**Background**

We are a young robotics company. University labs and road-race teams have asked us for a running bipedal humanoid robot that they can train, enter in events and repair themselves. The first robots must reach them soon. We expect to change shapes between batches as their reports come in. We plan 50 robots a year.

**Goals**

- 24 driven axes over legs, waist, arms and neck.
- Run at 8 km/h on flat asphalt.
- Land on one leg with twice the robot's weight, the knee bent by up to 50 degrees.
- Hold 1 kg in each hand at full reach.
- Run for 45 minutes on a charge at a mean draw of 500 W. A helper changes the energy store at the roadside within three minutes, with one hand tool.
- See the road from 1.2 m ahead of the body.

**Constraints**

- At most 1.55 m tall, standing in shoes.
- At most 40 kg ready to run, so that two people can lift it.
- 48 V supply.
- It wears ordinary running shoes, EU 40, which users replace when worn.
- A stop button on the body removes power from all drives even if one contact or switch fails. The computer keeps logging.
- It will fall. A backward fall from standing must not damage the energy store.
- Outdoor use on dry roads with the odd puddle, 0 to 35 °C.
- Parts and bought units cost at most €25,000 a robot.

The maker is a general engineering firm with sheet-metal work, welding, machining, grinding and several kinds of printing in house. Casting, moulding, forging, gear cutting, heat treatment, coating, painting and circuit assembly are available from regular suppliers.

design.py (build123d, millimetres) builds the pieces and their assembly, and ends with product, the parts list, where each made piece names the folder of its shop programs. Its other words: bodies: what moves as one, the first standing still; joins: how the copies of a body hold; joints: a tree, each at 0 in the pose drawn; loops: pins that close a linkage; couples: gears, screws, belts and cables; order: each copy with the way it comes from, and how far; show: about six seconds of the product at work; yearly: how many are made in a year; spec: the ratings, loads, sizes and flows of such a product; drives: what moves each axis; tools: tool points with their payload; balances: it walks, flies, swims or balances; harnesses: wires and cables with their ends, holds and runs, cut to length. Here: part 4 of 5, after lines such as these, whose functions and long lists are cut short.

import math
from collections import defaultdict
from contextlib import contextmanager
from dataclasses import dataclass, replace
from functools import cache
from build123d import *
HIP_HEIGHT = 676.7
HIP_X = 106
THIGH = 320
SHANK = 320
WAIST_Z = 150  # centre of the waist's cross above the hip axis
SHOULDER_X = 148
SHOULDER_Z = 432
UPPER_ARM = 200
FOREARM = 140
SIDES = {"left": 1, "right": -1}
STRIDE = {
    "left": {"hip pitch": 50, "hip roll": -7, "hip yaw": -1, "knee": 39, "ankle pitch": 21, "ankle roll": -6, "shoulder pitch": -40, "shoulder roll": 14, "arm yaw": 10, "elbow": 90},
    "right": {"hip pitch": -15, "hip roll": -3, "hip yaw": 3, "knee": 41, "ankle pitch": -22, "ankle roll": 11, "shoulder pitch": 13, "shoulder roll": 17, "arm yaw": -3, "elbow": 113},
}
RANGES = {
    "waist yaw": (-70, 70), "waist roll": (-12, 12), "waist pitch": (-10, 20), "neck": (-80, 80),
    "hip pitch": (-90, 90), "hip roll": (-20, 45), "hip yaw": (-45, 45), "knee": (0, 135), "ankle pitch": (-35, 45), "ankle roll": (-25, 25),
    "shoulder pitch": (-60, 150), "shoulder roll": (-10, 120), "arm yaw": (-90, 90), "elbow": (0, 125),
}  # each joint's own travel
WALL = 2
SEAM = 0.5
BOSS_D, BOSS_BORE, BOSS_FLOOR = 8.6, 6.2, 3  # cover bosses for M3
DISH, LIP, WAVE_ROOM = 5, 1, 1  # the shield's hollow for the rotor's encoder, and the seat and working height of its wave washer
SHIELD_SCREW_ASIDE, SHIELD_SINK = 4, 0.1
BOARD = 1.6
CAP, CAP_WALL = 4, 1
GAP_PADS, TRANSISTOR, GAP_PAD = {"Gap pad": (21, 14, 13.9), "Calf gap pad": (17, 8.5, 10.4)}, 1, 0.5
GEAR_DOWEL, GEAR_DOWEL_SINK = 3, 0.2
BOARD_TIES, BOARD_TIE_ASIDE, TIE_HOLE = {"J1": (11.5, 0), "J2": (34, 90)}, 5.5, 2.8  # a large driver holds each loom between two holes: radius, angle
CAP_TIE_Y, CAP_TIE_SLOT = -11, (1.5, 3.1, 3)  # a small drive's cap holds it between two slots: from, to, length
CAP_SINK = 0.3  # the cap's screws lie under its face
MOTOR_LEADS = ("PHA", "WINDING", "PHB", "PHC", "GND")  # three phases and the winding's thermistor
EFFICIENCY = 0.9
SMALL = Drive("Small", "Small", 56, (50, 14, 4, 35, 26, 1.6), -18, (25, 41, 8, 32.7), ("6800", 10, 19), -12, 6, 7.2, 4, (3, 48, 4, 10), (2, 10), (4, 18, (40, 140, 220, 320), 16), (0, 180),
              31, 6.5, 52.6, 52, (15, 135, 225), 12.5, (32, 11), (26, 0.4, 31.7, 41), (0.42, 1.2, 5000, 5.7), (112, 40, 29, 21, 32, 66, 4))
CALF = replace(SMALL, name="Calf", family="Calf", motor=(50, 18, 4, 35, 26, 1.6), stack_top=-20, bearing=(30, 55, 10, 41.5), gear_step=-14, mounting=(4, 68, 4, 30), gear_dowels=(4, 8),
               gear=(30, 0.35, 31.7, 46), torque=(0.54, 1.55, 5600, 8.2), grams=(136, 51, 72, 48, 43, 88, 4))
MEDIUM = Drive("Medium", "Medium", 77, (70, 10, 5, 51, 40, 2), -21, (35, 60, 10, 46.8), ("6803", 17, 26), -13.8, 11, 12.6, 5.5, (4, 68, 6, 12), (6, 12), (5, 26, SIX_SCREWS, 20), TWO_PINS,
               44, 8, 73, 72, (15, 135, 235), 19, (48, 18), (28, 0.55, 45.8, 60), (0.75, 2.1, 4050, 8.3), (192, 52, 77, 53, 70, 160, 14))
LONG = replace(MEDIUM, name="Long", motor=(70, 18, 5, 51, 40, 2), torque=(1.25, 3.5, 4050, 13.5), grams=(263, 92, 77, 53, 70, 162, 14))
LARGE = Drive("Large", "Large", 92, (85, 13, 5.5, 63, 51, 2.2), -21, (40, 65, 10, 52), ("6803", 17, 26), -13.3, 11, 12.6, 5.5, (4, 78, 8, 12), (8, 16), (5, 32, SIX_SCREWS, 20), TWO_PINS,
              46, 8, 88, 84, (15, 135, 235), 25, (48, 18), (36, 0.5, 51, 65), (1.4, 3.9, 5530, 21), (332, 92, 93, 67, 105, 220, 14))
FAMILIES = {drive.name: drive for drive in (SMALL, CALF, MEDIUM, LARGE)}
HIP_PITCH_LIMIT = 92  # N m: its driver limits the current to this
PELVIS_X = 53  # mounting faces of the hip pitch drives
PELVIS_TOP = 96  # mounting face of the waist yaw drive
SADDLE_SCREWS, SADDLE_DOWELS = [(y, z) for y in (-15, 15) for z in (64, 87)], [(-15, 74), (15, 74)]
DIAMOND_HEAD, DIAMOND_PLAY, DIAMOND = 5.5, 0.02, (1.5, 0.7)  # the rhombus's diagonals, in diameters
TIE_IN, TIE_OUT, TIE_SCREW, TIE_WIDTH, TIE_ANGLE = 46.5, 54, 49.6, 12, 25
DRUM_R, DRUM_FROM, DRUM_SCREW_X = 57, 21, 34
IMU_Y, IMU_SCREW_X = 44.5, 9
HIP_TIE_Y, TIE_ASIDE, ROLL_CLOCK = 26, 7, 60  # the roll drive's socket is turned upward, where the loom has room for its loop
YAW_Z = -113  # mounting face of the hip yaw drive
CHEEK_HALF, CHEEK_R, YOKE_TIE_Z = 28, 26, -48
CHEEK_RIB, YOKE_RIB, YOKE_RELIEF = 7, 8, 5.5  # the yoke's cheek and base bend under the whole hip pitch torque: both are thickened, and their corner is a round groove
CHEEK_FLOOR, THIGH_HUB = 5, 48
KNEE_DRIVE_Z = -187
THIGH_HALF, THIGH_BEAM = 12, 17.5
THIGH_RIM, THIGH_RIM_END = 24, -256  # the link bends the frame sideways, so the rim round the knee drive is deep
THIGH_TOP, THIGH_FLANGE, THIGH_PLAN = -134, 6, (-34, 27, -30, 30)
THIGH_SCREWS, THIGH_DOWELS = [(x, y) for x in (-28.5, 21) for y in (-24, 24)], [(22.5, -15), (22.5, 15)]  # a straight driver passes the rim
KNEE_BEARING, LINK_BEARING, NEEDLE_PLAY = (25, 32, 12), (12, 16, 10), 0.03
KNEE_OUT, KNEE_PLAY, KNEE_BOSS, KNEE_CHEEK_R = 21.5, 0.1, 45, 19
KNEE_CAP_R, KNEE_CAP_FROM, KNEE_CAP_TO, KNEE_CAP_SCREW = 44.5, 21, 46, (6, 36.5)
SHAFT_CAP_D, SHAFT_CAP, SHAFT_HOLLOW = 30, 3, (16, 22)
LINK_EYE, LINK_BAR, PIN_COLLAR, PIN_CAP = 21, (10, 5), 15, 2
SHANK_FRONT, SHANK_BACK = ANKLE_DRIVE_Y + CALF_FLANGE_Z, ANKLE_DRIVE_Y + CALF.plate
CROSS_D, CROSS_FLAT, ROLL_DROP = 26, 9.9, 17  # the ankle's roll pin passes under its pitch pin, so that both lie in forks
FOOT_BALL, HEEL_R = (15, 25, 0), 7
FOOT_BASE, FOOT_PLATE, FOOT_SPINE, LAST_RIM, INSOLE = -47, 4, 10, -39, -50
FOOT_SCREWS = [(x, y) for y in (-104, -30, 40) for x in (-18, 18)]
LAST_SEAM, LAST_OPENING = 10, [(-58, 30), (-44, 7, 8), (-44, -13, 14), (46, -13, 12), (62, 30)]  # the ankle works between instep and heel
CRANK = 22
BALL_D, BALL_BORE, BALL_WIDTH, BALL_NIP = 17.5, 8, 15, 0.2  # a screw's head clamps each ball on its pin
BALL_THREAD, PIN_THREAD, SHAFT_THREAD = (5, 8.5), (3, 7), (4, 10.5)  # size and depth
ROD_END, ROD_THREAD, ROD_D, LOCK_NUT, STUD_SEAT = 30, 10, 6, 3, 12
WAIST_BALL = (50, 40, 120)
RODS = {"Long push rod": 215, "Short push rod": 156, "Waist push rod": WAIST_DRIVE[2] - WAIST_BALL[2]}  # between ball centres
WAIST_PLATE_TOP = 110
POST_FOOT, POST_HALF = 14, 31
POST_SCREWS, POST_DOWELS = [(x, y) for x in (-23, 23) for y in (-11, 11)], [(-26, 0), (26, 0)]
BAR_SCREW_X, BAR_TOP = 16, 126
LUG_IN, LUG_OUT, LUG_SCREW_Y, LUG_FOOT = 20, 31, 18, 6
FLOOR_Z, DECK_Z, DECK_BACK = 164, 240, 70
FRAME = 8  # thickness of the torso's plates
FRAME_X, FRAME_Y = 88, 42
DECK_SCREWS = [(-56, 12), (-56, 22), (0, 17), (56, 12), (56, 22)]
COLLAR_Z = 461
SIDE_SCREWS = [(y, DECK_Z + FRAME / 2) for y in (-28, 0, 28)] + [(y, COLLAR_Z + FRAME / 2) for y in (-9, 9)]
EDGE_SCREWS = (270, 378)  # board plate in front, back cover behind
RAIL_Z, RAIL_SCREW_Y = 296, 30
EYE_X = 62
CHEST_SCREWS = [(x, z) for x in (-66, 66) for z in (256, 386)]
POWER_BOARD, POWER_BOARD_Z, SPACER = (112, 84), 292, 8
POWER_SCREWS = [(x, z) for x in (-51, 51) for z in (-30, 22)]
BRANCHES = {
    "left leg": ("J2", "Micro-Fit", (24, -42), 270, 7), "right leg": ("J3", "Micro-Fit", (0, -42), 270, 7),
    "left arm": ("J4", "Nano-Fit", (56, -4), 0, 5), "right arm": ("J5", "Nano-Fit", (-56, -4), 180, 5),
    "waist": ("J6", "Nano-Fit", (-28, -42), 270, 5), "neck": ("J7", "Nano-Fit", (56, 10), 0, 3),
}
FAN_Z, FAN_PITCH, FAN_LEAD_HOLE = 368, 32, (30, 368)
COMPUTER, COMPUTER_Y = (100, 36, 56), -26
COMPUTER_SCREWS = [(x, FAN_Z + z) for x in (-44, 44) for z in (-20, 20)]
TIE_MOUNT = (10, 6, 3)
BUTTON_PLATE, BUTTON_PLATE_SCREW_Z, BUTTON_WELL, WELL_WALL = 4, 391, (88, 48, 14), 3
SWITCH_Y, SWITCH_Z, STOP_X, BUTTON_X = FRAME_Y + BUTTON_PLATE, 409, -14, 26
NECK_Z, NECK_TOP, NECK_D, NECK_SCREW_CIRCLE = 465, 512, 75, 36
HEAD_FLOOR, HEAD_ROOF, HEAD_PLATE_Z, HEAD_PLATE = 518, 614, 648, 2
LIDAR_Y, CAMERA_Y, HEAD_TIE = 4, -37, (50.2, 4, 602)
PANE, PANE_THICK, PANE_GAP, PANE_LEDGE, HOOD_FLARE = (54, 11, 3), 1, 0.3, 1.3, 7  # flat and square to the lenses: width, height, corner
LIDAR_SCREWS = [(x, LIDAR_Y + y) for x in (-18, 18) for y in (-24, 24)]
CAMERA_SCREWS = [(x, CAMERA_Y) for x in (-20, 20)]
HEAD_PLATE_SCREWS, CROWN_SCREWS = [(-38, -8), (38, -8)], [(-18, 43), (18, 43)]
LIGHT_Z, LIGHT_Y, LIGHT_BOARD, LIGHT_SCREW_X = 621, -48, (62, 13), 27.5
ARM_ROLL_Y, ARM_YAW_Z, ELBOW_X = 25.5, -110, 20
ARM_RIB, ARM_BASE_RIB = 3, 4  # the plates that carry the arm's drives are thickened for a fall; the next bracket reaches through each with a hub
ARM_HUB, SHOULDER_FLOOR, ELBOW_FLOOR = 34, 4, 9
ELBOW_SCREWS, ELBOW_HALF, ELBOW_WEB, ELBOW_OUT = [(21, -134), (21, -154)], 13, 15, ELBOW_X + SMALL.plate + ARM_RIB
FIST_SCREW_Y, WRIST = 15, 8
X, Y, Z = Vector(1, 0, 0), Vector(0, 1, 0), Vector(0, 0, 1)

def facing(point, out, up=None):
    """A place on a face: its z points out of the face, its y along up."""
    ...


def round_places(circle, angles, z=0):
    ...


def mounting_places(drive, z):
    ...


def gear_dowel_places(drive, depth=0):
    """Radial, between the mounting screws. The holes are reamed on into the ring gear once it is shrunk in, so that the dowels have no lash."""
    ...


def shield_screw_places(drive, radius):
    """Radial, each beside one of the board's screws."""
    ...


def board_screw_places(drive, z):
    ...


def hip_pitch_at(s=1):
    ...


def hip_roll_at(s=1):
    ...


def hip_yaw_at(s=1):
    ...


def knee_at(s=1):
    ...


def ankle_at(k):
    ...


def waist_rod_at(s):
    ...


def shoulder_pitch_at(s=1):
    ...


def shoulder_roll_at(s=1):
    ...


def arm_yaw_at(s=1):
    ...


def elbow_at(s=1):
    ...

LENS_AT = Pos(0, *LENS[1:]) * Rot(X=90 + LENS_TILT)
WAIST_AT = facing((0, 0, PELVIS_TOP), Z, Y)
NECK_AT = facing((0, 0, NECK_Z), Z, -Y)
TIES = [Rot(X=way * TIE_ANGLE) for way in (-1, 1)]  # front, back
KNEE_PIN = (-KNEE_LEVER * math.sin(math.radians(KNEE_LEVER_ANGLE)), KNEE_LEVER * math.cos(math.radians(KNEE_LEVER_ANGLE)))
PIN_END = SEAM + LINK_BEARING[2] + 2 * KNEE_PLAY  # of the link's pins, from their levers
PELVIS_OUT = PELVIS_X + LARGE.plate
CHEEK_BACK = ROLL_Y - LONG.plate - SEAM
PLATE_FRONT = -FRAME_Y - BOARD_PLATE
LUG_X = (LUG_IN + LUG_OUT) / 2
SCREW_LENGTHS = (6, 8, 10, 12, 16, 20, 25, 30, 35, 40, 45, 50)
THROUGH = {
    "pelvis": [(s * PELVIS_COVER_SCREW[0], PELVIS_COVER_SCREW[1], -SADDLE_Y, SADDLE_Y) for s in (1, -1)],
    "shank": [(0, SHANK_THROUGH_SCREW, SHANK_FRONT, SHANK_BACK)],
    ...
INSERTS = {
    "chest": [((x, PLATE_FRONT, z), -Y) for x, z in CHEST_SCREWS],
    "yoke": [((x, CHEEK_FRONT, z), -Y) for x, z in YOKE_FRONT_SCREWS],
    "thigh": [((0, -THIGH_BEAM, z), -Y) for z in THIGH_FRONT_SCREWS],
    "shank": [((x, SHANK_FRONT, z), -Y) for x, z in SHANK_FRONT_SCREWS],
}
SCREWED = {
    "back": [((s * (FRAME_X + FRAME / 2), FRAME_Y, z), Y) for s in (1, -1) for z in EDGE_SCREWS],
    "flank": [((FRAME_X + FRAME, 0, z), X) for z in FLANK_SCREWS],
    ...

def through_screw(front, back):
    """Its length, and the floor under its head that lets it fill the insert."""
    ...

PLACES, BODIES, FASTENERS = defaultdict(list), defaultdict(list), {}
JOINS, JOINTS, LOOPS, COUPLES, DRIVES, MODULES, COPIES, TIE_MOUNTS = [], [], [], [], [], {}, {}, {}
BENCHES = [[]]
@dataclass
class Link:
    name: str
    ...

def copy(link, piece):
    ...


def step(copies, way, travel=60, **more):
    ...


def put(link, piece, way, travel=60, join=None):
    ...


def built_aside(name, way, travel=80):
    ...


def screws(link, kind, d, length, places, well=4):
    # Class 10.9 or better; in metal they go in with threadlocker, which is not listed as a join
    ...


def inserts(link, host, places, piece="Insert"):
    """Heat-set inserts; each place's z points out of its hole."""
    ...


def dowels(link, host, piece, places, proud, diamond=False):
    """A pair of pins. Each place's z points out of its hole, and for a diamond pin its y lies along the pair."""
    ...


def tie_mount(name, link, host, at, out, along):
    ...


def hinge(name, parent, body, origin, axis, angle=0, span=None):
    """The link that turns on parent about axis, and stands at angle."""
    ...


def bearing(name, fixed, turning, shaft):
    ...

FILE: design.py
def module(name, drive, case, output, axis_name=None, gain=1, partner=None, extra=0, limit=math.inf, moves=()):
    """Builds a joint module and bolts it in. case and output are its frames on the two links; name is the joint between them. moves: its way in, if not straight."""
    joint = next(j for j in JOINTS if j["name"] == name)
    rotor, size, family = Link(f"{name} rotor", case.frame), drive.name, drive.family
    rear, shield = lambda shared: case.at(Pos(0, 0, drive.shield_back - FAMILIES[shared].shield_back)), family if drive.heavy else "Small"
    encoder, floating, behind = "Large" if drive.heavy else "Small", Pos(0, 0, drive.rear_bearing), Pos(0, 0, drive.shield_back)
    JOINTS.append({"name": rotor.name, "type": "hinge", "on": case.name, "moves": rotor.name, "at": case.point(0, 0, drive.stack_top), "axis": joint["axis"]})
    with built_aside(f"{name} module", case.way(-Z), 30):
        shell_ = put(case, f"{size} housing", Z)
        coils = put(case, f"{size} stator", -Z, join=(shell_, "glue"))
        gears = copy(case, f"{size} ring gear"), copy(output, f"{size} output carrier"), copy(rotor, f"{size} eccentric shaft")
        step(gears, case.way(Z))
        for place in gear_dowel_places(drive, GEAR_DOWEL_SINK + drive.gear_dowels[1]):
            put(case.at(place), f"{family} gear dowel", Z, 20, (shell_, "press"))
        put(case, f"{family} bearing shim", Z, 25)
        rollers = copy(case, f"{family} output bearing outer ring"), copy(output, f"{family} output bearing inner ring")
        step(rollers, case.way(Z), 25)
        put(output, f"{family} output flange", Z, 20, (rollers[1], "press"))
        with built_aside(f"{name} rotor", case.way(-Z), 50):
            hub = put(rotor, f"{size} rotor hub", Z)
            magnets = put(rotor, f"{size} magnet rotor", -Z, 40, (hub, "glue"))
            bearing(drive.rotor_bearing[0], case.at(floating), rotor.at(floating), hub)
        with built_aside(f"{name} shield", case.way(-Z), 30):
            put(rear(shield), f"{shield} end shield", -Z)
            put(case.at(floating * Pos(0, 0, -WAVE_ROOM)), f"{encoder} wave washer", Z, 10)
        for place in shield_screw_places(drive, drive.d / 2 - SHIELD_SINK):
            screws(case, "Countersunk", 2, 5, [place])
        put(rotor.at(behind), f"{encoder} rotor encoder ring", -Z, 15, (hub, "glue"))
        put(output.at(behind), f"{encoder} output encoder ring", -Z, 10, (gears[1], "glue"))
        board = put(case.at(behind * Rot(Y=180)), f"{family} driver", Z, 15)
        if pad := drive.gap_pad:
            with built_aside(f"{name} cap", case.way(-Z), 15):
                put(case.at(Pos(0, GAP_PADS[pad][2] - drive.lead_r, drive.board_top - TRANSISTOR - GAP_PAD)), pad, Z, 10, (put(rear(family), f"{family} drive cap", -Z), "glue"))
        else:
            put(rear(family), f"{family} drive cap", -Z, 15)
        screws(case, "Countersunk", 2.5, 8, board_screw_places(drive, drive.board_top - CAP + CAP_SINK))
    if moves:
        by_way_of(case, *moves)
    screws(case, "Countersunk", drive.mounting[0], next(n for n in SCREW_LENGTHS if n >= drive.mounting[3] + extra), mounting_places(drive, drive.plate + extra))
    # The inner ring is a light press, drawn at size
    frame = BODIES[case.name][0]
    JOINS.extend([[gears[0], shell_, "press"], [rollers[0], frame if drive.in_frame else shell_, "press"], [rollers[1], gears[1], "press"], [gears[2], hub, "press"]])
    COUPLES.append({"follows": rotor.name, "drive": name, "ratio": drive.ratio * (-1 if joint["on"] == case.name else 1), "between": [gears[2], gears[1]], "unit": True})
    rated, peak, rpm, _ = drive.torque
    # Ankle and waist: both motors together, with level cranks. Knee: the controller keeps the link under 4.5 kN,
    # which allows the peak from 40 to 95 degrees, 100 N m from 25 to 110 and 53 at the ends
    DRIVES.append({"joint": axis_name or name, "by": [coils, magnets], "rated": math.floor(rated * drive.ratio * gain * EFFICIENCY), "peak": min(limit, math.floor(peak * drive.ratio * gain * EFFICIENCY)),
                   "speed": round(6 * rpm / drive.ratio / gain * (2 if partner else 1)), "brake": False, **({"with": partner} if partner else {})})
    MODULES[name] = {"drive": drive, "case": case, "board": board, "stator": coils, "cap": f"{family} drive cap-{len(PLACES[f'{family} drive cap'])}"}


def bolt_output(drive, output, floor=0):
    thread, circle, angles, length = drive.output
    screws(output, "Cap" if floor else "Button", thread, length + floor, round_places(circle, angles, drive.screw_seat + floor))


def cross_bushes(link, host, axis):
    # Wrapped bushes and drawn cups are sold oversize for their seats, and are drawn as pressed in
    for s in (1, -1):
        put(link.at(facing(axis * (s * CROSS_FLAT), axis * s)), "Small bush", Z, 10, (host, "press"))


def rod_drive(name, drive, link, seat, s, ball, rod, axis_name, gain, partner):
    """A small module whose crank points toward s * x and reaches the ball with its rod. Gives the crank's link."""
    centre = (seat * Pos(0, 0, SMALL.plate + SEAM + SMALL.pad + BALL_WIDTH / 2)).position
    to = (link.frame.inverse() * ball.frame).position - centre
    reach = (to.length ** 2 + CRANK ** 2 - RODS[rod] ** 2) / (2 * CRANK * math.hypot(to.X, to.Z))
    lift = math.degrees(math.atan2(to.Z, s * to.X) + math.acos(reach))
    crank = hinge(name, link, name, seat.position, Y * -s, lift, (-80, 80)).at(facing((0, 0, 0), Y, X * -s))
    module(name, drive, link.at(seat), crank, axis_name, gain, partner)
    put(crank, "Rod crank", Z, 15)
    bolt_output(SMALL, crank)
    return crank


def crank_ball(crank):
    return crank.at(Pos(0, -CRANK, SMALL.plate + SEAM + SMALL.pad + BALL_WIDTH / 2))


def clamp_ball(ball):
    screws(ball, "Button", BALL_THREAD[0], 8, [Pos(0, 0, BALL_WIDTH / 2)])


def fit_rod(name, rod, crank, ball):
    """Puts a rod on its lower pin; the two go on to the crank together. ball: the lower ball's frame, its z along the screw and out of the lever."""
    top = crank_ball(crank)
    a, b = top.frame.position, ball.frame.position
    JOINTS.append({"name": name, "type": "ball", "on": crank.name, "moves": name, "at": top.point(0, 0, 0), "axis": top.way(Z), "range": {"tilt": [-28, 28], "lean": [-28, 28], "turn": [-150, 150]}})
    LOOPS.append({"between": [name, ball.name], "type": "ball", "at": ball.point(0, 0, 0), "axis": ball.way(Z)})
    with built_aside(name, ball.way(Z), 30):
        put(Link(name, facing((a + b) / 2, a - b)), rod, Z)
        for end, along in ((top, (a - b).normalized()), (ball, (b - a).normalized())):
            pin = Vector(end.way(Z))
            eye = Link(name, facing(end.frame.position, along, (pin - along * pin.dot(along)).normalized()))
            put(eye.at(Pos(0, 0, -ROD_END - LOCK_NUT)), "Lock nut", Z, 20)
            step([copy(eye, "Rod end"), copy(end.at(Rot(X=90)), "Rod end ball")], eye.way(Z), 20)
    clamp_ball(ball)


def limb_hinge(side, axis_name, parent, body, origin, axis):
    return hinge(f"{side} {axis_name}", parent, f"{side} {body}", origin, axis, STRIDE[side][axis_name], RANGES[axis_name])


def half_turn(s, about):
    """Left and right share their brackets: the right one is the left one turned round."""
    return Rot(*(about * (180 * (s < 0))))


PELVIS = Link("pelvis", Pos(0, 0, HIP_HEIGHT))
WAIST = hinge("waist yaw", PELVIS, "waist", (0, 0, PELVIS_TOP), Z, 0, RANGES["waist yaw"]).at(Pos(0, 0, -PELVIS_TOP))
WAIST_CROSS = hinge("waist roll", WAIST, "waist cross", (0, 0, WAIST_Z), Y, 0, RANGES["waist roll"])
TORSO = hinge("waist pitch", WAIST_CROSS, "torso", (0, 0, 0), X, 0, RANGES["waist pitch"]).at(Pos(0, 0, -WAIST_Z))
HEAD = hinge("neck", TORSO, "head", (0, 0, NECK_Z), Z, 0, RANGES["neck"]).at(Pos(0, 0, -NECK_Z))
LINKS = {}


def build_pelvis():
    COPIES["saddle"] = put(PELVIS, "Pelvis saddle", Z)
    module("waist yaw", MEDIUM, PELVIS.at(WAIST_AT), WAIST.at(WAIST_AT))
    put(PELVIS, "Inertial unit", Y)
    screws(PELVIS, "Countersunk", 3, 10, [Pos(s * IMU_SCREW_X, IMU_Y, PELVIS_TOP + MEDIUM.plate) for s in (1, -1)])
    for side, s in SIDES.items():
        half, (case, output) = PELVIS.at(half_turn(s, Z)), hip_pitch_at(s)
        hip = LINKS[side, "hip"] = limb_hinge(side, "hip pitch", PELVIS, "hip", (s * HIP_X, 0, 0), -X)
        dowels(half, COPIES["saddle"], "Large dowel", [facing((PELVIS_X, *p), X, Y) for p in SADDLE_DOWELS], DIAMOND_HEAD, diamond=True)
        with built_aside(f"{side} pelvis side", half.way(X)):
            put(half, "Pelvis side", X)
            module(f"{side} hip pitch", LARGE, PELVIS.at(case), hip.at(output), limit=HIP_PITCH_LIMIT)
        screws(half, "Countersunk", 5, 16, [facing((PELVIS_OUT, *p), X) for p in SADDLE_SCREWS])
    for tie in TIES:
        put(PELVIS.at(tie), "Pelvis tie", -Z, 30)
        for s in (1, -1):
            screws(PELVIS.at(tie), "Countersunk", 3, 12, [facing((s * PELVIS_OUT, 0, -TIE_SCREW), X * s)])
    for s in SIDES.values():
        half = PELVIS.at(half_turn(s, Z))
        put(half, "Hip drum", X)
        for tie in TIES:
            screws(half, "Countersunk", 3, 10, [tie * facing((DRUM_SCREW_X, 0, 0.2 - DRUM_R), -Z)])

def build_leg(side, s):
    hip = LINKS[side, "hip"]
    yoke = LINKS[side, "yoke"] = limb_hinge(side, "hip roll", hip, "hip yoke", (0, 0, 0), Y * -s)
    thigh = LINKS[side, "thigh"] = limb_hinge(side, "hip yaw", yoke, "thigh", (0, 0, YAW_Z), Z * s).at(Pos(0, 0, -YAW_Z))
    shank = LINKS[side, "shank"] = limb_hinge(side, "knee", thigh, "shank", (0, 0, -THIGH), X)
    cross = limb_hinge(side, "ankle pitch", shank, "ankle cross", (0, 0, -SHANK), -X)
    foot = LINKS[side, "foot"] = limb_hinge(side, "ankle roll", cross, "foot", (0, 0, -ROLL_DROP), Y * s).at(Pos(0, 0, ROLL_DROP))

    COPIES[side, "hip"] = put(hip.at(half_turn(s, Y)), "Hip bracket", X, 30)
    bolt_output(LARGE, hip.at(hip_pitch_at(s)[1]))
    module(f"{side} hip roll", LONG, hip.at(hip_roll_at(s)[0]), yoke.at(hip_roll_at(s)[1]))
    with built_aside(f"{side} hip yoke", yoke.way(-Y), 100):
        COPIES[side, "yoke"] = put(yoke, "Hip yoke", -Y)
        module(f"{side} hip yaw", MEDIUM, yoke.at(hip_yaw_at(s)[0]), thigh.at(hip_yaw_at(s)[1]), extra=YOKE_RIB)
    bolt_output(LONG, yoke.at(hip_roll_at(s)[1]), CHEEK_FLOOR)
    COPIES[side, "thigh head"] = put(thigh.at(half_turn(s, Z)), "Thigh head", -Z, 20)
    bolt_output(MEDIUM, thigh.at(hip_yaw_at(s)[1]))

    dowels(thigh.at(half_turn(s, Z)), COPIES[side, "thigh head"], "Small dowel", [facing((*p, THIGH_TOP), -Z, Y) for p in THIGH_DOWELS], DIAMOND_HEAD, diamond=True)
    with built_aside(f"{side} thigh", thigh.way(-Z), 30):
        frame = put(thigh, f"{side.title()} thigh frame", -Z)
        tie_mount(f"{side} thigh", thigh, frame, (-s * THIGH_RIM, -10, THIGH_RIM_END + 4), X * -s, -Z)
        for way in (1, -1):
            place = thigh.at(facing((0, 0, -THIGH), X * way))
            put(place, "Knee bearing", Z, 20, (frame, "press"))
            put(place.at(Pos(0, 0, KNEE_BEARING[2])), "Thrust washer", Z, 10, (frame, "glue"))
    screws(thigh.at(half_turn(s, Z)), "Cap", 5, 12, [facing((*p, THIGH_TOP - THIGH_FLANGE), -Z) for p in THIGH_SCREWS])
    bend = STRIDE[side]["knee"]
    crank = hinge(f"{side} knee crank", thigh, f"{side} knee crank", (0, 0, KNEE_DRIVE_Z), X, bend, (-2, 137))
    pad = crank.at(facing((s * (THIGH_HALF - LARGE.plate), 0, 0), X * s, -Vector(0, *KNEE_PIN).normalized()))
    module(crank.name, LARGE, thigh.at(knee_at(s)), pad, f"{side} knee")
    put(pad, "Knee crank", Z, 20)
    bolt_output(LARGE, pad)

    balls = [foot.at(facing((way * FOOT_BALL[0], *FOOT_BALL[1:]), X * way)) for way in (1, -1)]
    pitch, roll = f"{side} ankle pitch", f"{side} ankle roll"
    with built_aside(f"{side} shank", shank.way(-Z)):
        frame = COPIES[side, "shank"] = put(shank, "Shank frame", -Z)
        cranks = [rod_drive(f"{side} upper ankle crank", CALF, shank, ankle_at(0), 1, balls[0], "Long push rod", pitch, 2 * FOOT_BALL[1] / CRANK, roll),
                  rod_drive(f"{side} lower ankle crank", CALF, shank, ankle_at(1), -1, balls[1], "Short push rod", roll, 2 * FOOT_BALL[0] / CRANK, pitch)]
    axle = shank.at(facing((0, 0, 0), X * s))
    put(axle, "Knee shaft", Z, join=(frame, "press"))
    put(cap := axle.at(facing((0, 0, SHAFT_CAP - KNEE_OUT - SEAM), -Z)), "Shaft cap", Z, 10)
    screws(cap, "Countersunk", 4, 12, [Pos(0, 0, SHAFT_CAP)])

    pin, eye = facing((s * KNEE_OUT, *KNEE_PIN), X * s), (s * (KNEE_OUT + SEAM + KNEE_PLAY), *KNEE_PIN)
    COPIES[side, "link pin"] = put(shank.at(pin), "Link pin", Z, 50, (frame, "press"))
    link = hinge(f"{side} knee link", crank, f"{side} knee link", eye, X, -bend, (-137, 2)).at(Location(Plane((0, 0, 0), x_dir=-Z, z_dir=X * s)))
    LOOPS.append({"between": [link.name, shank.name], "at": shank.point(*eye), "axis": shank.way(X)})
    with built_aside(link.name, link.way(Z), 20):
        bar = put(link, "Knee link", Z)
        for x in (0, THIGH + KNEE_DRIVE_Z):
            put(link.at(Pos(x, 0, 0)), "Link bearing", -Z, 12, (bar, "press"))
    for lever_ in (crank, shank):
        put(cap := lever_.at(pin * Pos(0, 0, PIN_END)), "Pin cap", Z, 10)
        screws(cap, "Countersunk", 3, 8, [Pos(0, 0, PIN_CAP)])

    front_cover(shank, "shank", "Shank", frame_screws=(SHANK_BACK - 3.5, 25))
    with built_aside(f"{side} foot", shank.way(Y)):
        sole = put(foot, "Foot frame", Z)
        put(balls[0].at(Pos(0, 0, -BALL_WIDTH / 2)), "Heel pin", Z, 35, (sole, "press"))
        with built_aside(cross.name, cross.way(Z), 30):
            body = put(cross, "Ankle cross", Z)
            cross_bushes(cross, body, X)
            cross_bushes(cross.at(Pos(0, 0, -ROLL_DROP)), body, Y)
        put(foot.at(facing((0, 0, -ROLL_DROP), Y)), "Foot pin", Z, 55, (sole, "press"))
        put(foot, f"{side.title()} last", -Z)
        by_way_of(foot, (0, 0, FOOT_BASE - LAST_RIM - SEAM), (0, -150, 0))
        screws(foot, "Countersunk", 3, 8, [facing((x, y, INSOLE), -Z) for x, y in FOOT_SCREWS if y < LAST_SEAM])
        put(foot, f"{side.title()} heel cup", Y)
        screws(foot, "Countersunk", 3, 8, [facing((x, y, INSOLE), -Z) for x, y in FOOT_SCREWS if y > LAST_SEAM])
        fit_rod(f"{side} long rod", "Long push rod", cranks[0], balls[0])
        fit_rod(f"{side} short rod", "Short push rod", cranks[1], balls[1])
    by_way_of(shank, (0, 20, 0), (0, 0, -260))
    put(shank.at(facing((0, 0, -SHANK), X)), "Cross pin", Z, 40, (frame, "press"))
    for crank in cranks:
        clamp_ball(crank_ball(crank))


def build_waist():
    tie_mount("waist", WAIST, plate := put(WAIST, "Waist plate", Z, 20), (0, -25, WAIST_PLATE_TOP), Z, Y)
    bolt_output(MEDIUM, WAIST.at(WAIST_AT))
    dowels(WAIST, plate, "Small dowel", [Pos(*p, WAIST_PLATE_TOP) for p in POST_DOWELS], 5)
    post = put(WAIST, "Waist post", Z, 20)
    screws(WAIST, "Cap", 5, 20, [Pos(*p, WAIST_PLATE_TOP + POST_FOOT) for p in POST_SCREWS])
    balls = {s: WAIST.at(facing((s * WAIST_BALL[0], *WAIST_BALL[1:]), X * s)) for s in (1, -1)}
    with built_aside("bulkhead", TORSO.way(Z), 40):
        put(TORSO, "Bulkhead", Z)
        with built_aside("waist cross", TORSO.way(-Z), 20):
            cross_bushes(WAIST_CROSS, put(WAIST_CROSS.at(facing((0, 0, 0), X, Z)), "Waist cross", Z), Y)
            for s in (1, -1):
                half = TORSO.at(half_turn(s, Z))
                with built_aside(f"waist lug {len(PLACES['Waist lug']) + 1}", half.way(X), 20):
                    put(half.at(facing((LUG_IN, 0, WAIST_Z), -X)), "Large bush", Z, 14, (put(half, "Waist lug", X), "press"))
        screws(TORSO, "Cap", 5, 16, [facing((s * LUG_X, y, FLOOR_Z - LUG_FOOT), -Z) for s in (1, -1) for y in (-LUG_SCREW_Y, LUG_SCREW_Y)])
        cranks = {1: rod_drive("left waist crank", SMALL, TORSO, waist_rod_at(1), 1, balls[1], "Waist push rod", "waist pitch", 2 * WAIST_BALL[1] / CRANK, "waist roll"),
                  -1: rod_drive("right waist crank", SMALL, TORSO, waist_rod_at(-1), -1, balls[-1], "Waist push rod", "waist roll", 2 * WAIST_BALL[0] / CRANK, "waist pitch")}
    put(WAIST.at(facing((0, 0, WAIST_Z), Y)), "Cross pin", Z, 40, (post, "press"))
    with built_aside("waist bar", WAIST.way(Y), 40):
        bar = put(WAIST, "Waist bar", Z)
        for side, s in SIDES.items():
            put(balls[s].at(Pos(0, 0, -BALL_WIDTH / 2)), "Waist stud", Z, 20, (bar, "press"))
            fit_rod(f"{side} waist rod", "Waist push rod", cranks[s], balls[s])
    screws(WAIST, "Countersunk", 5, 20, [Pos(s * BAR_SCREW_X, WAIST_BALL[1], BAR_TOP - 3) for s in (1, -1)])
    for crank in cranks.values():
        clamp_ball(crank_ball(crank))


def build_torso():
    out = FRAME_X + FRAME
    put(TORSO, "Deck", Z, 20)
    screws(TORSO, "Countersunk", 4, 16, [Pos(*p, DECK_Z + FRAME) for p in DECK_SCREWS])
    for side, s in SIDES.items():
        half, (case, output) = TORSO.at(half_turn(s, Z)), shoulder_pitch_at(s)
        shoulder = LINKS[side, "shoulder"] = limb_hinge(side, "shoulder pitch", TORSO, "shoulder", (s * SHOULDER_X, 0, SHOULDER_Z), -X)
        with built_aside(f"{side} torso side", half.way(X), 30):
            COPIES[side, "torso"] = put(half, "Torso side", X)
            module(f"{side} shoulder pitch", SMALL, TORSO.at(case), shoulder.at(output))
            put(TORSO, f"{side.title()} battery rail", X * -s, 20)
            screws(half, "Countersunk", 4, 16, [facing((out, y * RAIL_SCREW_Y, RAIL_Z), X) for y in (1, -1)])
        screws(half, "Countersunk", 4, 16, [facing((out, *p), X) for p in SIDE_SCREWS[:3]])
    with built_aside("collar", TORSO.way(Z)):
        put(TORSO, "Collar plate", Z)
        module("neck", SMALL, TORSO.at(NECK_AT), HEAD.at(NECK_AT))
    for s in (1, -1):
        screws(TORSO, "Countersunk", 4, 16, [facing((s * out, *p), X * s) for p in SIDE_SCREWS[3:]])
        put(TORSO.at(Pos(s * EYE_X, 0, COLLAR_Z + FRAME)), "Lifting eye", Z, 20)
    with built_aside("electronics", TORSO.way(-Y)):
        plate = put(TORSO, "Board plate", -Y)
        for name, x, z in (("left chest", 80, 326), ("right chest", -80, 326), ("left collar", 80, 388), ("right collar", -80, 388), ("buttons", 28, 386), ("head supply", -28, 386), ("left leg", 4, 211), ("right leg", -7, 211)):
            tie_mount(name, TORSO, plate, (x, PLATE_FRONT, z), -Y, Z)
        fan = TORSO.at(facing((0, 10 - FRAME_Y, FAN_Z), -Y, Z))
        put(fan, "Fan", -Z, 20)
        screws(TORSO, "Button", 3, 16, [facing((k * FAN_PITCH / 2, PLATE_FRONT, FAN_Z + k * FAN_PITCH / 2), -Y) for k in (1, -1)])
        step([copy(TORSO.at(facing((k * FAN_PITCH / 2, 10 - FRAME_Y, FAN_Z + k * FAN_PITCH / 2), Y)), "Fan nut") for k in (1, -1)], TORSO.way(Y), 10)
        step([copy(TORSO.at(facing((x, PLATE_FRONT, POWER_BOARD_Z + z), -Y)), "Board spacer") for x, z in POWER_SCREWS], TORSO.way(-Y), 10)
        screws(TORSO, "Button", 3, 6, [facing((x, -FRAME_Y, POWER_BOARD_Z + z), Y) for x, z in POWER_SCREWS])
        put(TORSO.at(facing((0, PLATE_FRONT - SPACER, POWER_BOARD_Z), -Y, Z)), "Power board", Z, 20)
        screws(TORSO, "Button", 3, 5, [facing((x, PLATE_FRONT - SPACER - BOARD, POWER_BOARD_Z + z), -Y) for x, z in POWER_SCREWS])
        tie_mount("battery", TORSO, put(TORSO, "Computer", Y, 30), (COMPUTER[0] / 2, -8, 358), X, Y)
        screws(TORSO, "Button", 3, 8, [facing((x, PLATE_FRONT, z), -Y) for x, z in COMPUTER_SCREWS])
    screws(TORSO, "Button", 3, 8, [facing((s * (out - FRAME / 2), PLATE_FRONT, z), -Y) for s in (1, -1) for z in EDGE_SCREWS])


def build_arm(side, s):
    shoulder = LINKS[side, "shoulder"]
    arm = LINKS[side, "arm"] = limb_hinge(side, "shoulder roll", shoulder, "upper arm", (0, 0, 0), Y * -s)
    elbow = LINKS[side, "elbow"] = limb_hinge(side, "arm yaw", arm, "elbow link", (0, 0, ARM_YAW_Z), Z * s).at(Pos(0, 0, -ARM_YAW_Z))
    forearm = LINKS[side, "forearm"] = limb_hinge(side, "elbow", elbow, "forearm", (0, 0, -UPPER_ARM), -X)
    COPIES[side, "shoulder"] = put(shoulder.at(half_turn(s, Y)), "Shoulder bracket", X, 20)
    bolt_output(SMALL, shoulder.at(shoulder_pitch_at(s)[1]))
    with built_aside(f"{side} upper arm", arm.way(-Y), 40):
        COPIES[side, "arm"] = put(arm, "Arm yoke", Y)
        module(f"{side} arm yaw", SMALL, arm.at(arm_yaw_at(s)[0]), elbow.at(arm_yaw_at(s)[1]), extra=ARM_BASE_RIB, moves=[(0, 0, -10), (0, -60, 0)])
        module(f"{side} shoulder roll", SMALL, arm.at(shoulder_roll_at(s)[0]), shoulder.at(shoulder_roll_at(s)[1]), extra=ARM_RIB)
        put(arm, f"{side.title()} upper arm back", Y)
    bolt_output(SMALL, shoulder.at(shoulder_roll_at(s)[1]), SHOULDER_FLOOR)
    COPIES[side, "elbow"] = put(elbow.at(half_turn(s, Z)), "Elbow bracket", -Z, 20)
    bolt_output(SMALL, elbow.at(arm_yaw_at(s)[1]), ELBOW_FLOOR)
    tie_mount(f"{side} elbow", elbow, COPIES[side, "elbow"], (s * ELBOW_WEB, 0, -144), X * -s, -Z)
    module(f"{side} elbow", SMALL, elbow.at(elbow_at(s)[0]), forearm.at(elbow_at(s)[1]), extra=ARM_RIB)
    close_covers(elbow, "elbow", f"{side.title()} elbow", s)
    put(forearm.at(half_turn(s, Z)), "Forearm spar", X, 40)
    bolt_output(SMALL, forearm.at(elbow_at(s)[1]))
    wrist = forearm.at(Pos(0, 0, -FOREARM))
    with built_aside(f"{side} fist", wrist.way(-Z), 20):
        inserts(wrist, put(wrist, f"{side.title()} fist", -Z), [Pos(0, y * FIST_SCREW_Y, 0) for y in (1, -1)], "Long insert")
    for y in (1, -1):
        screws(wrist, "Cap", 3, 12, [Pos(0, y * FIST_SCREW_Y, WRIST)])


def build_head():
    top = HEAD_PLATE_Z + HEAD_PLATE
    put(HEAD, "Neck post", Z, 20)
    bolt_output(SMALL, HEAD.at(NECK_AT))
    put(HEAD, "Neck sleeve", Z)
    with built_aside("helmet", HEAD.way(Z), 40):
        helmet = put(HEAD, "Helmet", Z)
        inserts(HEAD, helmet, [Pos(*p, HEAD_PLATE_Z) for p in HEAD_PLATE_SCREWS + CROWN_SCREWS], "Long insert")
    screws(HEAD, "Cap", 4, 16, round_places(NECK_SCREW_CIRCLE, (45, 135, 225, 315), HEAD_FLOOR))
    tie_mount("head", HEAD, helmet, HEAD_TIE, -X, Z)
    by_way_of(HEAD, (-5, 0, 0), (0, 0, 60))
    with built_aside("sensors", HEAD.way(Z), 90):
        put(HEAD, "Head plate", Z)
        step([copy(HEAD, "Lidar"), copy(HEAD, "Depth camera")], HEAD.way(-Z), 20)
        screws(HEAD, "Button", 3, 6, [Pos(*p, top) for p in LIDAR_SCREWS + CAMERA_SCREWS])
    screws(HEAD, "Button", 3, 6, [Pos(*p, top) for p in HEAD_PLATE_SCREWS])
    with built_aside("visor", HEAD.way(-Y)):
        visor = put(HEAD, "Visor", -Y, join=(helmet, "glue"))
        put(HEAD, "Light bar", -Y, 20, (visor, "glue"))
        put(HEAD.at(LENS_AT * Pos(0, 0, PANE_GAP)), "Camera window", Z, 20, (visor, "glue"))
        inserts(HEAD, visor, [facing((s * LIGHT_SCREW_X, LIGHT_Y - BOARD, LIGHT_Z + 2), Y) for s in (1, -1)])
        put(HEAD.at(facing((0, LIGHT_Y, LIGHT_Z + 2), -Y, Z)), "Light board", -Z, 40)
        screws(HEAD, "Button", 3, 6, [facing((s * LIGHT_SCREW_X, LIGHT_Y, LIGHT_Z + 2), Y) for s in (1, -1)])
    put(HEAD, "Crown", Z, 50)
    screws(HEAD, "Cap", 3, 8, [Pos(*p, top + 2) for p in CROWN_SCREWS])


def handed(points, s):
    """The floors of a cover's bosses, on either side."""
    return [facing((s * x, y, z), Vector(s * way.X, way.Y, way.Z)) * Pos(0, 0, BOSS_FLOOR) for (x, y, z), way in points]


def by_way_of(link, *moves):
    """Gives the last step a way of several straight moves."""
    BENCHES[-1][-1] = {"put": BENCHES[-1][-1]["put"], "path": [link.way(Vector(move)) for move in moves]}


def front_cover(link, name, title, s=1, frame_screws=None, moves=((0, -70, 0),)):
    """frame_screws: y of the heads and length of the screws that hold it from inside."""
    with built_aside(f"{link.name} front cover", link.way(-Y)):
        front = put(link, f"{title} front", -Y)
        inserts(link, front, [facing((s * x, y, z), Y) for x, z, y, _ in THROUGH.get(name, [])] + [facing((s * x, y, z), Y) for (x, y, z), _ in INSERTS.get(name, [])])
    by_way_of(link, *moves)
    if frame_screws:
        screws(link, "Cap", 3, frame_screws[1], [facing((s * x, frame_screws[0], z), Y) for (x, _, z), _ in INSERTS[name]])


def close_covers(link, name, title, s=1, **front):
    front_cover(link, name, title, s, **front)
    put(link, f"{title} back", Y)
    cover_screws(link, name, s)


def cover_screws(link, name, s=1):
    if through := THROUGH.get(name):
        length, floor = through_screw(*through[0][2:])
        screws(link, "Cap", 3, length, [facing((s * x, back + floor, z), Y) for x, z, _, back in through], 30)
    if name in SCREWED:
        screws(link, "Cap", 3, 8, handed(SCREWED[name], s))


def dress_leg(side, s):
    link, hand = lambda name: LINKS[side, name], side.title()
    put(link("hip"), f"{hand} hip cover", Vector(s, 1, 0).normalized(), 100)
    screws(link("hip"), "Cap", 3, 10, handed(SCREWED["hip"], s))
    close_covers(link("yoke"), "yoke", f"{hand} upper thigh", s, frame_screws=(CHEEK_BACK, 20), moves=[(s * 10, -40, 0), (0, -40, 0)])
    put(link("shank"), "Shank back", Y)
    cover_screws(link("shank"), "shank")
    close_covers(link("thigh"), "thigh", f"{hand} thigh", s, frame_screws=(THIGH_BEAM - 4, 35))
    knee = link("thigh").at(Pos(0, 0, -THIGH))
    for way, place in ((s, "outer"), (-s, "inner")):
        put(knee, f"{hand} {place} knee cap", X * way, 40)
        screws(knee, "Cap", 3, 10, [facing((way * (THIGH_HALF + BOSS_FLOOR), *KNEE_CAP_SCREW), X * way)])
    # One bought shoe, pulled over the last and laced
    step([copy(link("foot"), f"{hand} shoe {part}") for part in ("midsole", "outsole")], link("foot").way(-Z), 30)
    BENCHES[-1].append({"put": [copy(link("foot"), f"{hand} shoe {part}") for part in ("upper", "laces")], "in_place": "tied"})


def dress_arm(side, s):
    front_cover(LINKS[side, "arm"], "arm", f"{side.title()} upper arm", s)
    cover_screws(LINKS[side, "arm"], "arm", s)
    close_covers(LINKS[side, "forearm"], "forearm", f"{side.title()} forearm", s, moves=[(0, -14, 0), (0, -25, -50), (0, -15, -20)])
    close_covers(LINKS[side, "shoulder"], "shoulder", f"{side.title()} shoulder", s)


def dress_trunk():
    for side, s in SIDES.items():
        put(TORSO, f"{side.title()} flank", X * s)
        by_way_of(TORSO, (s * 4, 0, -11), (0, -140, 0))
        screws(TORSO, "Cap", 3, 10, handed(SCREWED["flank"], s), 8)
        put(TORSO, f"{side.title()} waist collar", X * s, 70)
        screws(TORSO, "Cap", 3, 8, handed(SCREWED["waist"], s), 40)
    with built_aside("chest", TORSO.way(-Y), 70):
        chest = put(TORSO, "Chest", -Y)
        inserts(TORSO, chest, [facing(p, Y) for p, _ in INSERTS["chest"]])
        for piece in ("Chest strip", "Inlet grille", "Race bib"):
            put(TORSO, piece, -Y, 50, (chest, "glue"))
    screws(TORSO, "Button", 3, 6, [facing((x, -FRAME_Y, z), Y) for x, z in CHEST_SCREWS])
    with built_aside("buttons", TORSO.way(Y)):
        put(TORSO, "Button plate", Y)
        for piece, x in (("Stop button", STOP_X), ("Power button", BUTTON_X)):
            panel = TORSO.at(facing((x, SWITCH_Y, SWITCH_Z), Y))
            put(panel, piece, Z)
            put(panel.at(Pos(0, 0, WALL - BUTTON_PLATE)), f"{piece} nut", -Z, 40)
    screws(TORSO, "Button", 4, 12, [facing((s * (FRAME_X + FRAME / 2), SWITCH_Y, BUTTON_PLATE_SCREW_Z), Y) for s in (1, -1)])
    put(TORSO, "Back", Y)
    screws(TORSO, "Cap", 3, 10, handed(SCREWED["back"], 1))
    put(TORSO, "Battery", Y, 130)
    with built_aside("hatch", TORSO.way(Y), 30):
        put(TORSO, "Battery guard", -Y, 20, (put(TORSO, "Battery hatch", Y), "glue"))
    screws(TORSO, "Cap", 3, 12, handed(SCREWED["hatch"], 1))


build_pelvis()
for side_and_sign in SIDES.items():
    build_leg(*side_and_sign)
build_waist()
build_torso()
for side_and_sign in SIDES.items():
    build_arm(*side_and_sign)
build_head()
close_covers(PELVIS, "pelvis", "Pelvis")
for tie_bar in TIES:
    screws(PELVIS, "Cap", 3, 10, [tie_bar * facing((0, 0, -TIE_OUT - BOSS_FLOOR), -Z)], 28)
for side_and_sign in SIDES.items():
    dress_leg(*side_and_sign)
    dress_arm(*side_and_sign)
dress_trunk()

# ---------------------------------------------------------------- wiring
# Rails
#   +BAT  48 V, 11 A mean and 20 A rms running (30 A slow fuse in the pack): battery to the power board's two main switches
#   +AUX  from it, fused 2 A: power button and 12 V converter
#   +48V  behind both switches, transistors in series, each turned off by its own contact of the stop button;
#         slow fuses of 2 x 7 A a leg, one to each supply wire, 5 A an arm, 5 A waist, 3 A neck.
#         A leg takes 12 A rms, and 30 A for the 0.1 s of a push-off; the large drivers fuse each wire onward at 7 A.
#         Each ankle drive has one of the knee driver's two fused wires to itself: 6.6 A at its rated torque and speed
#   +12V  from the power board's 5 A converter: computer (J8, fused 3 A), lidar and head light (J11, 1 A), fan (J12, 0.5 A).
#         The computer limits the camera's 5 V and the stop circuit's two outputs itself
#   +3V3  made on each driver for its controller and its two encoders
# Each motor and its thermistor are soldered to the driver on its back, which also carries its encoders. There are no brakes.
# 48 V and a CAN pair run from driver to driver through the hollow joints; the last of a chain has its 120 ohm jumper closed:
#   legs   J2, J3: hip pitch, hip roll, hip yaw, knee, and from there the CAN pair alone through upper and lower ankle
#   arms   J4, J5: shoulder pitch, shoulder roll, arm yaw, elbow
#   trunk  J6: right and left waist crank, waist yaw, inertial unit; J7: neck
HARNESSES = []
HEAVY, LIGHT, SIGNAL = "AWG18", "AWG22", "AWG26"
LEAD_LENGTH = 5.6
CONTACT_AMPS = 7  # Micro-Fit, on AWG18 in six ways
ANKLE_AMPS = 6.6
LOW_FUSES = {"COMPUTER": 3, "HEAD": 1, "FAN": 0.5}
# Free lengths of each run, from plug or hold to the next
CUT_LENGTHS = {
    "right waist": [85], "left waist": [90], "waist yaw": [152, 100], "inertial unit": [31], "neck": [34, 65, 105], "battery": [90, 100], "computer supply": [90],
    "computer signals": [115], "fan": [75], "buttons": [55, 34, 70, 55], "head": [12.5, 60, 75, 215, 14, 32, 60, 85], "hip roll": [5.8, 91, 80], "hip yaw": [125, 37], "ankle": [5.8, 88, 115, 70, 50, 37, 45, 25, 60],
    "shoulder pitch": [55, 65, 75], "shoulder roll": [45, 86, 125, 45], "arm yaw": [90], "elbow": [45, 95, 58], "left hip pitch": [45, 116, 112],
    "right hip pitch": [36, 116, 112], "knee": [131, 6.3],
}


def branch_nets(reference):
    """An outlet's pins: fused rails, returns and CAN pair; the neck shares the waist's pair."""
    k = int(reference[1:]) - 2
    name, (_, kind, *_) = list(BRANCHES.items())[k]
    rails = [f"{name} {n}".upper().replace(" ", "_") for n in ((1, 2) if kind == "Micro-Fit" else (1,))]
    return [*rails, *["GND"] * len(rails), f"H{min(k, 4)}", f"L{min(k, 4)}"]


def driver_nets(drive, reference):
    if drive is CALF:
        return ["+48V", "GND"] if reference == "J1" else ["CANH", "CANL"] * 2
    rails = ["FUSED_1", "FUSED_2"] if (drive.family, reference) == ("Large", "J1") else ["+48V"] * (1 + drive.heavy)
    return [*rails, *["GND"] * len(rails), "CANH", "CANL"]


def bus_pins(end):
    """The pins of a bus plug, each with its net: supplies, returns, CAN high, CAN low."""
    drive = next((unit["drive"] for unit in MODULES.values() if unit["board"] == end.get("board")), SMALL)
    *power, high, low = enumerate(branch_nets(end["ref"]) if end.get("board") == "Power board-1" else driver_nets(drive, end.get("ref")), 1)
    return power[:len(power) // 2], power[len(power) // 2:], [high], [low]


def plug(unit, reference):
    return {"board": MODULES[unit]["board"] if unit in MODULES else f"{unit}-1", "ref": reference, "fitted_in_place": True, "keyed": "numbered sleeve"}


def port(link, unit, kind, at, out, row):
    return {"on": f"{unit}-1", "by": kind, "at": link.point(at), "out": link.way(out), "row": link.way(row), "fitted_in_place": True}


def tied(name, aside=0, over=2.4, **more):
    link, mount = TIE_MOUNTS[name]
    return {"tie": mount, "at": link.point(aside, 0, TIE_MOUNT[2] + over), "along": link.way(Y), **more}


def tied_round(link, piece, at, along):
    return {"tie": piece, "at": link.point(at), "along": link.way(along)}


def tied_to_driver(unit, reference):
    """Through the board's two holes, right behind the plug, so that no twist or pull reaches the crimps."""
    drive, (radius, angle) = MODULES[unit]["drive"], BOARD_TIES[reference]
    board = MODULES[unit]["case"].at(Pos(0, 0, drive.board_top) * Rot(Y=180) * Rot(Z=angle))
    return tied_round(board, MODULES[unit]["board"], (radius, 0, 2.6), -X)


def tied_to_cap(unit):
    """From the plug that faces the bore, in a flat loop to the cap's two slots, and on in an arch into the bore."""
    cap = MODULES[unit]["case"].at(Pos(0, 0, SMALL.board_top - CAP))
    return [cap.point(6, -4, -3), cap.point(9, -15, -2), cap.point(3, -19, -1.6), tied_round(cap, MODULES[unit]["cap"], (0, CAP_TIE_Y, -1.5), Y)]


def led(link, s, *points):
    return [link.point(s * x, y, z) for x, y, z in points]


def through(unit, x=0, y=0):
    """Along a module's bore, from its driver to its flange."""
    drive, case = MODULES[unit]["drive"], MODULES[unit]["case"]
    return [case.point(x, y, z) for z in (drive.shield_back + 2, drive.stack_top, drive.flange_top - 3)]


def harness(name, after, ends, runs, wires, holds=(), cover=None, **more):
    """runs: names of ends and breakouts, holds and points in turn. The stretch that leads to a hold marked "braided" lies in the open."""
    holds, lengths, stretches = dict(holds), iter([LEAD_LENGTH] if name.endswith("motor") else CUT_LENGTHS.get(name) or CUT_LENGTHS[name.partition(" ")[2]]), []
    for start, *items in runs:
        points = []
        for item in items:
            if isinstance(item, list):
                points.append(item)
                continue
            sleeve = cover
            if isinstance(item, dict):
                sleeve = "braid" if item.pop("braided", False) else cover
                holds[f"hold {len(holds) + 1}"], item = item, f"hold {len(holds) + 1}"
            stretches.append({"via": [start, next(lengths), *points, item], **({"cover": sleeve} if sleeve else {})})
            start, points = item, []
    HARNESSES.append({"name": name, "after": after, "ends": ends, "holds": holds, "runs": stretches, "wires": wires, **more})


def bus(name, after, start, route, end, size, amps, cover=None):
    """Fine-stranded wires in PTFE. Through a joint they lie loose, so that each twists by itself and slides on the others; only the CAN pair is laid up. amps: rms in running."""
    wires, cores = [], ((size, "red", amps), (size, "black", amps), (SIGNAL, "yellow", 0.05), (SIGNAL, "green", 0.05))
    for here, there, (gauge, colour, load) in zip(bus_pins(start), bus_pins(end), cores):
        pairs = list(zip(here, there))
        wires += [[net if net == other else f"{net}>{other}", f"a.{a}", f"b.{b}", f"{gauge} {colour} PTFE flex", load / len(pairs)] for (a, net), (b, other) in pairs]
    rating = {"amps": CONTACT_AMPS} if size == HEAVY else {}
    harness(name, after, {"a": start | rating, "b": end | rating}, [["a", *route, "b"]], wires, cover=cover)


def wire_motors():
    for name, unit in MODULES.items():
        drive, case = unit["drive"], unit["case"]
        ends = {"a": {"on": unit["stator"], "by": "lead", "at": case.point(0, -drive.lead_r, drive.shield_front + 1), "out": case.way(-Z), "row": case.way(-X), "pitch": drive.lead_pitch},
                "b": {"board": unit["board"], "ref": "J3", "out": case.way(Z)}}
        size, amps = {"Small": "AWG22", "Calf": "AWG22", "Medium": "AWG18"}.get(drive.name, "AWG16"), round(drive.torque[3] / math.sqrt(2), 1)
        leads = [(net, f"{size} brown", amps) if net.startswith("PH") else (net, "AWG26 white", 0.001) for net in MOTOR_LEADS]
        harness(f"{name} motor", unit["board"], ends, [["a", "b"]], [[net, f"a.{pin}", f"b.{pin}", f"{lead} PTFE", load] for pin, (net, lead, load) in enumerate(leads, 1)])


def down_the_waist(aside, x, y):
    return [*led(WAIST, 1, (1.5 * aside, -46, 140)), tied("waist", aside, 2.8, after="Waist post-1", braided=True), *led(WAIST, 1, (x, y - 7, 115)), *through("waist yaw", x, y)[::-1]]


def wire_leg(side, s):
    hip, yoke, thigh, shank = (LINKS[side, name] for name in ("hip", "yoke", "thigh", "shank"))
    pitch, roll, yaw, knee, upper, lower = (f"{side} {name}" for name in ("hip pitch", "hip roll", "hip yaw", "knee crank", "upper ankle crank", "lower ankle crank"))
    after = COPIES[side, "link pin"]
    bus(pitch, "@waist yaw module", plug("Power board", BRANCHES[f"{side} leg"][0]), [tied(f"{side} leg", after="@electronics"), *down_the_waist(2.8 * s - 2.5, *((-0.6, 2.8) if s > 0 else (-2, -2)))], plug(pitch, "J2"), HEAVY, 12.3)
    bus(roll, "@waist yaw module", plug(pitch, "J1"), [tied_to_driver(pitch, "J1"), *through(pitch), *led(hip, s, (-41, 12, 0)), tied_round(hip, COPIES[side, "hip"], (-s * 42.6, HIP_TIE_Y, 0), Y),
                                                       *led(hip, s, (-41, 37, 6), (-36, 34, 24), (-28, 24, 37), (-19, 19, 33))], plug(roll, "J2") | {"after": f"@{roll} module"}, HEAVY, 10.9)
    bus(yaw, after, plug(roll, "J1"), [*through(roll), *led(yoke, s, (0, -50, -10)), tied_round(yoke, COPIES[side, "yoke"], (0, -49.3, YOKE_TIE_Z), -Z), *led(yoke, s, (0, -44, -66))], plug(yaw, "J2"), HEAVY, 10.3)
    bus(f"{side} knee", COPIES[side, "thigh head"], plug(yaw, "J1"), [*through(yaw), *led(thigh, s, (-5, 0, -129), (-23, 0, THIGH_TOP + 2.3), (-38, 0, -133), (-45, 0, -143)), tied_to_driver(knee, "J2") | {"after": f"@{knee} module"}],
        plug(knee, "J2") | {"after": f"@{knee} module"}, HEAVY, 10.1)
    supplies = {name: plug(unit, "J1") | {"amps": CONTACT_AMPS} for name, unit in (("a", knee), ("upper", upper), ("lower", lower))}
    power = [("FUSED_1>+48V", "a.1", "upper.1", "red"), ("FUSED_2>+48V", "a.2", "lower.1", "red"), ("GND", "a.3", "upper.2", "black"), ("GND", "a.4", "lower.2", "black")]
    signals = [("CANH", "a.5", "upper bus.1", "yellow"), ("CANL", "a.6", "upper bus.2", "green"), ("CANH", "upper bus.3", "lower bus.1", "yellow"), ("CANL", "upper bus.4", "lower bus.2", "green")]
    harness(f"{side} ankle", after, {**supplies, "upper bus": plug(upper, "J2"), "lower bus": plug(lower, "J2")},
            [["a", tied_to_driver(knee, "J1"), *led(thigh, s, (-49, -4 * s, -200), (-46.5, -4, -227)), tied(f"{side} thigh"), *led(thigh, s, (-28, -11, -283), (-29, -7, -300), (-29, 0, -THIGH)), *led(shank, s, (-24.5, -3, -28)),
              tied_round(shank, COPIES[side, "shank"], (-s * (KNEE_OUT + 2.3), -5, -40), -Z), *led(shank, s, (-17, -21, -56)), shank.point(-8, -39, -66), "knee fork"],
             ["knee fork", *led(shank, 1, (-3, -48, -85), (5, -47, -76), (3, -42, -70)), "upper bus"], ["knee fork", *led(shank, 1, (-7, -46, -98), (-1, -43, -105)), "upper"], ["knee fork", shank.point(-13, -46, -105), "calf fork"],
             ["calf fork", shank.point(-2, -42, -134), "lower bus"], ["calf fork", *led(shank, 1, (-10, -46, -154), (-2, -43.5, -164)), "lower"]],
            [[*ends, f"{HEAVY} {colour} PTFE flex", ANKLE_AMPS] for *ends, colour in power] + [[*ends, f"{SIGNAL} {colour} PTFE flex", 0.05] for *ends, colour in signals],
            {name: {"at": shank.point(-9, -45.5, z), "along": shank.way(-Z)} for name, z in (("knee fork", -78), ("calf fork", -120))})


def wire_arm(side, s):
    shoulder, arm, elbow = (LINKS[side, name] for name in ("shoulder", "arm", "elbow"))
    pitch, roll, yaw, bend = (f"{side} {name}" for name in ("shoulder pitch", "shoulder roll", "arm yaw", "elbow"))
    after = f"@{bend} module"
    bus(pitch, "@electronics", plug("Power board", BRANCHES[f"{side} arm"][0]), [*led(TORSO, s, (78, -54, 298)), tied(f"{side} chest", 2 * s), tied(f"{side} collar", 2 * s), *led(TORSO, s, (74, -49, 412), (52, -43, 428))], plug(pitch, "J2"), LIGHT, 2, "twisted")
    bus(roll, COPIES[side, "shoulder"], plug(pitch, "J1"), [*tied_to_cap(pitch), *through(pitch), *led(shoulder, s, (-44, 6, 0)), tied_round(shoulder, COPIES[side, "shoulder"], (-s * 44.5, 21, 0), Y),
                                                            *led(shoulder, s, (-36, 37, 0), (-8, 38.5, 0)), *through(roll)[::-1], *tied_to_cap(roll)[::-1]], plug(roll, "J1"), LIGHT, 1.5)
    bus(yaw, f"@{roll} module", plug(roll, "J2"), led(arm, s, (0, -13, -43), (0, 26, -49.5), (0, 36, -57)), plug(yaw, "J2"), LIGHT, 1, "twisted")
    bus(bend, after, plug(yaw, "J1"), [*tied_to_cap(yaw), *through(yaw), *led(elbow, s, (1, 0, -129)), tied(f"{side} elbow", over=1.4), *led(elbow, s, (0, 0, -158), (-20, 0, -162))], plug(bend, "J2"), LIGHT, 0.6)
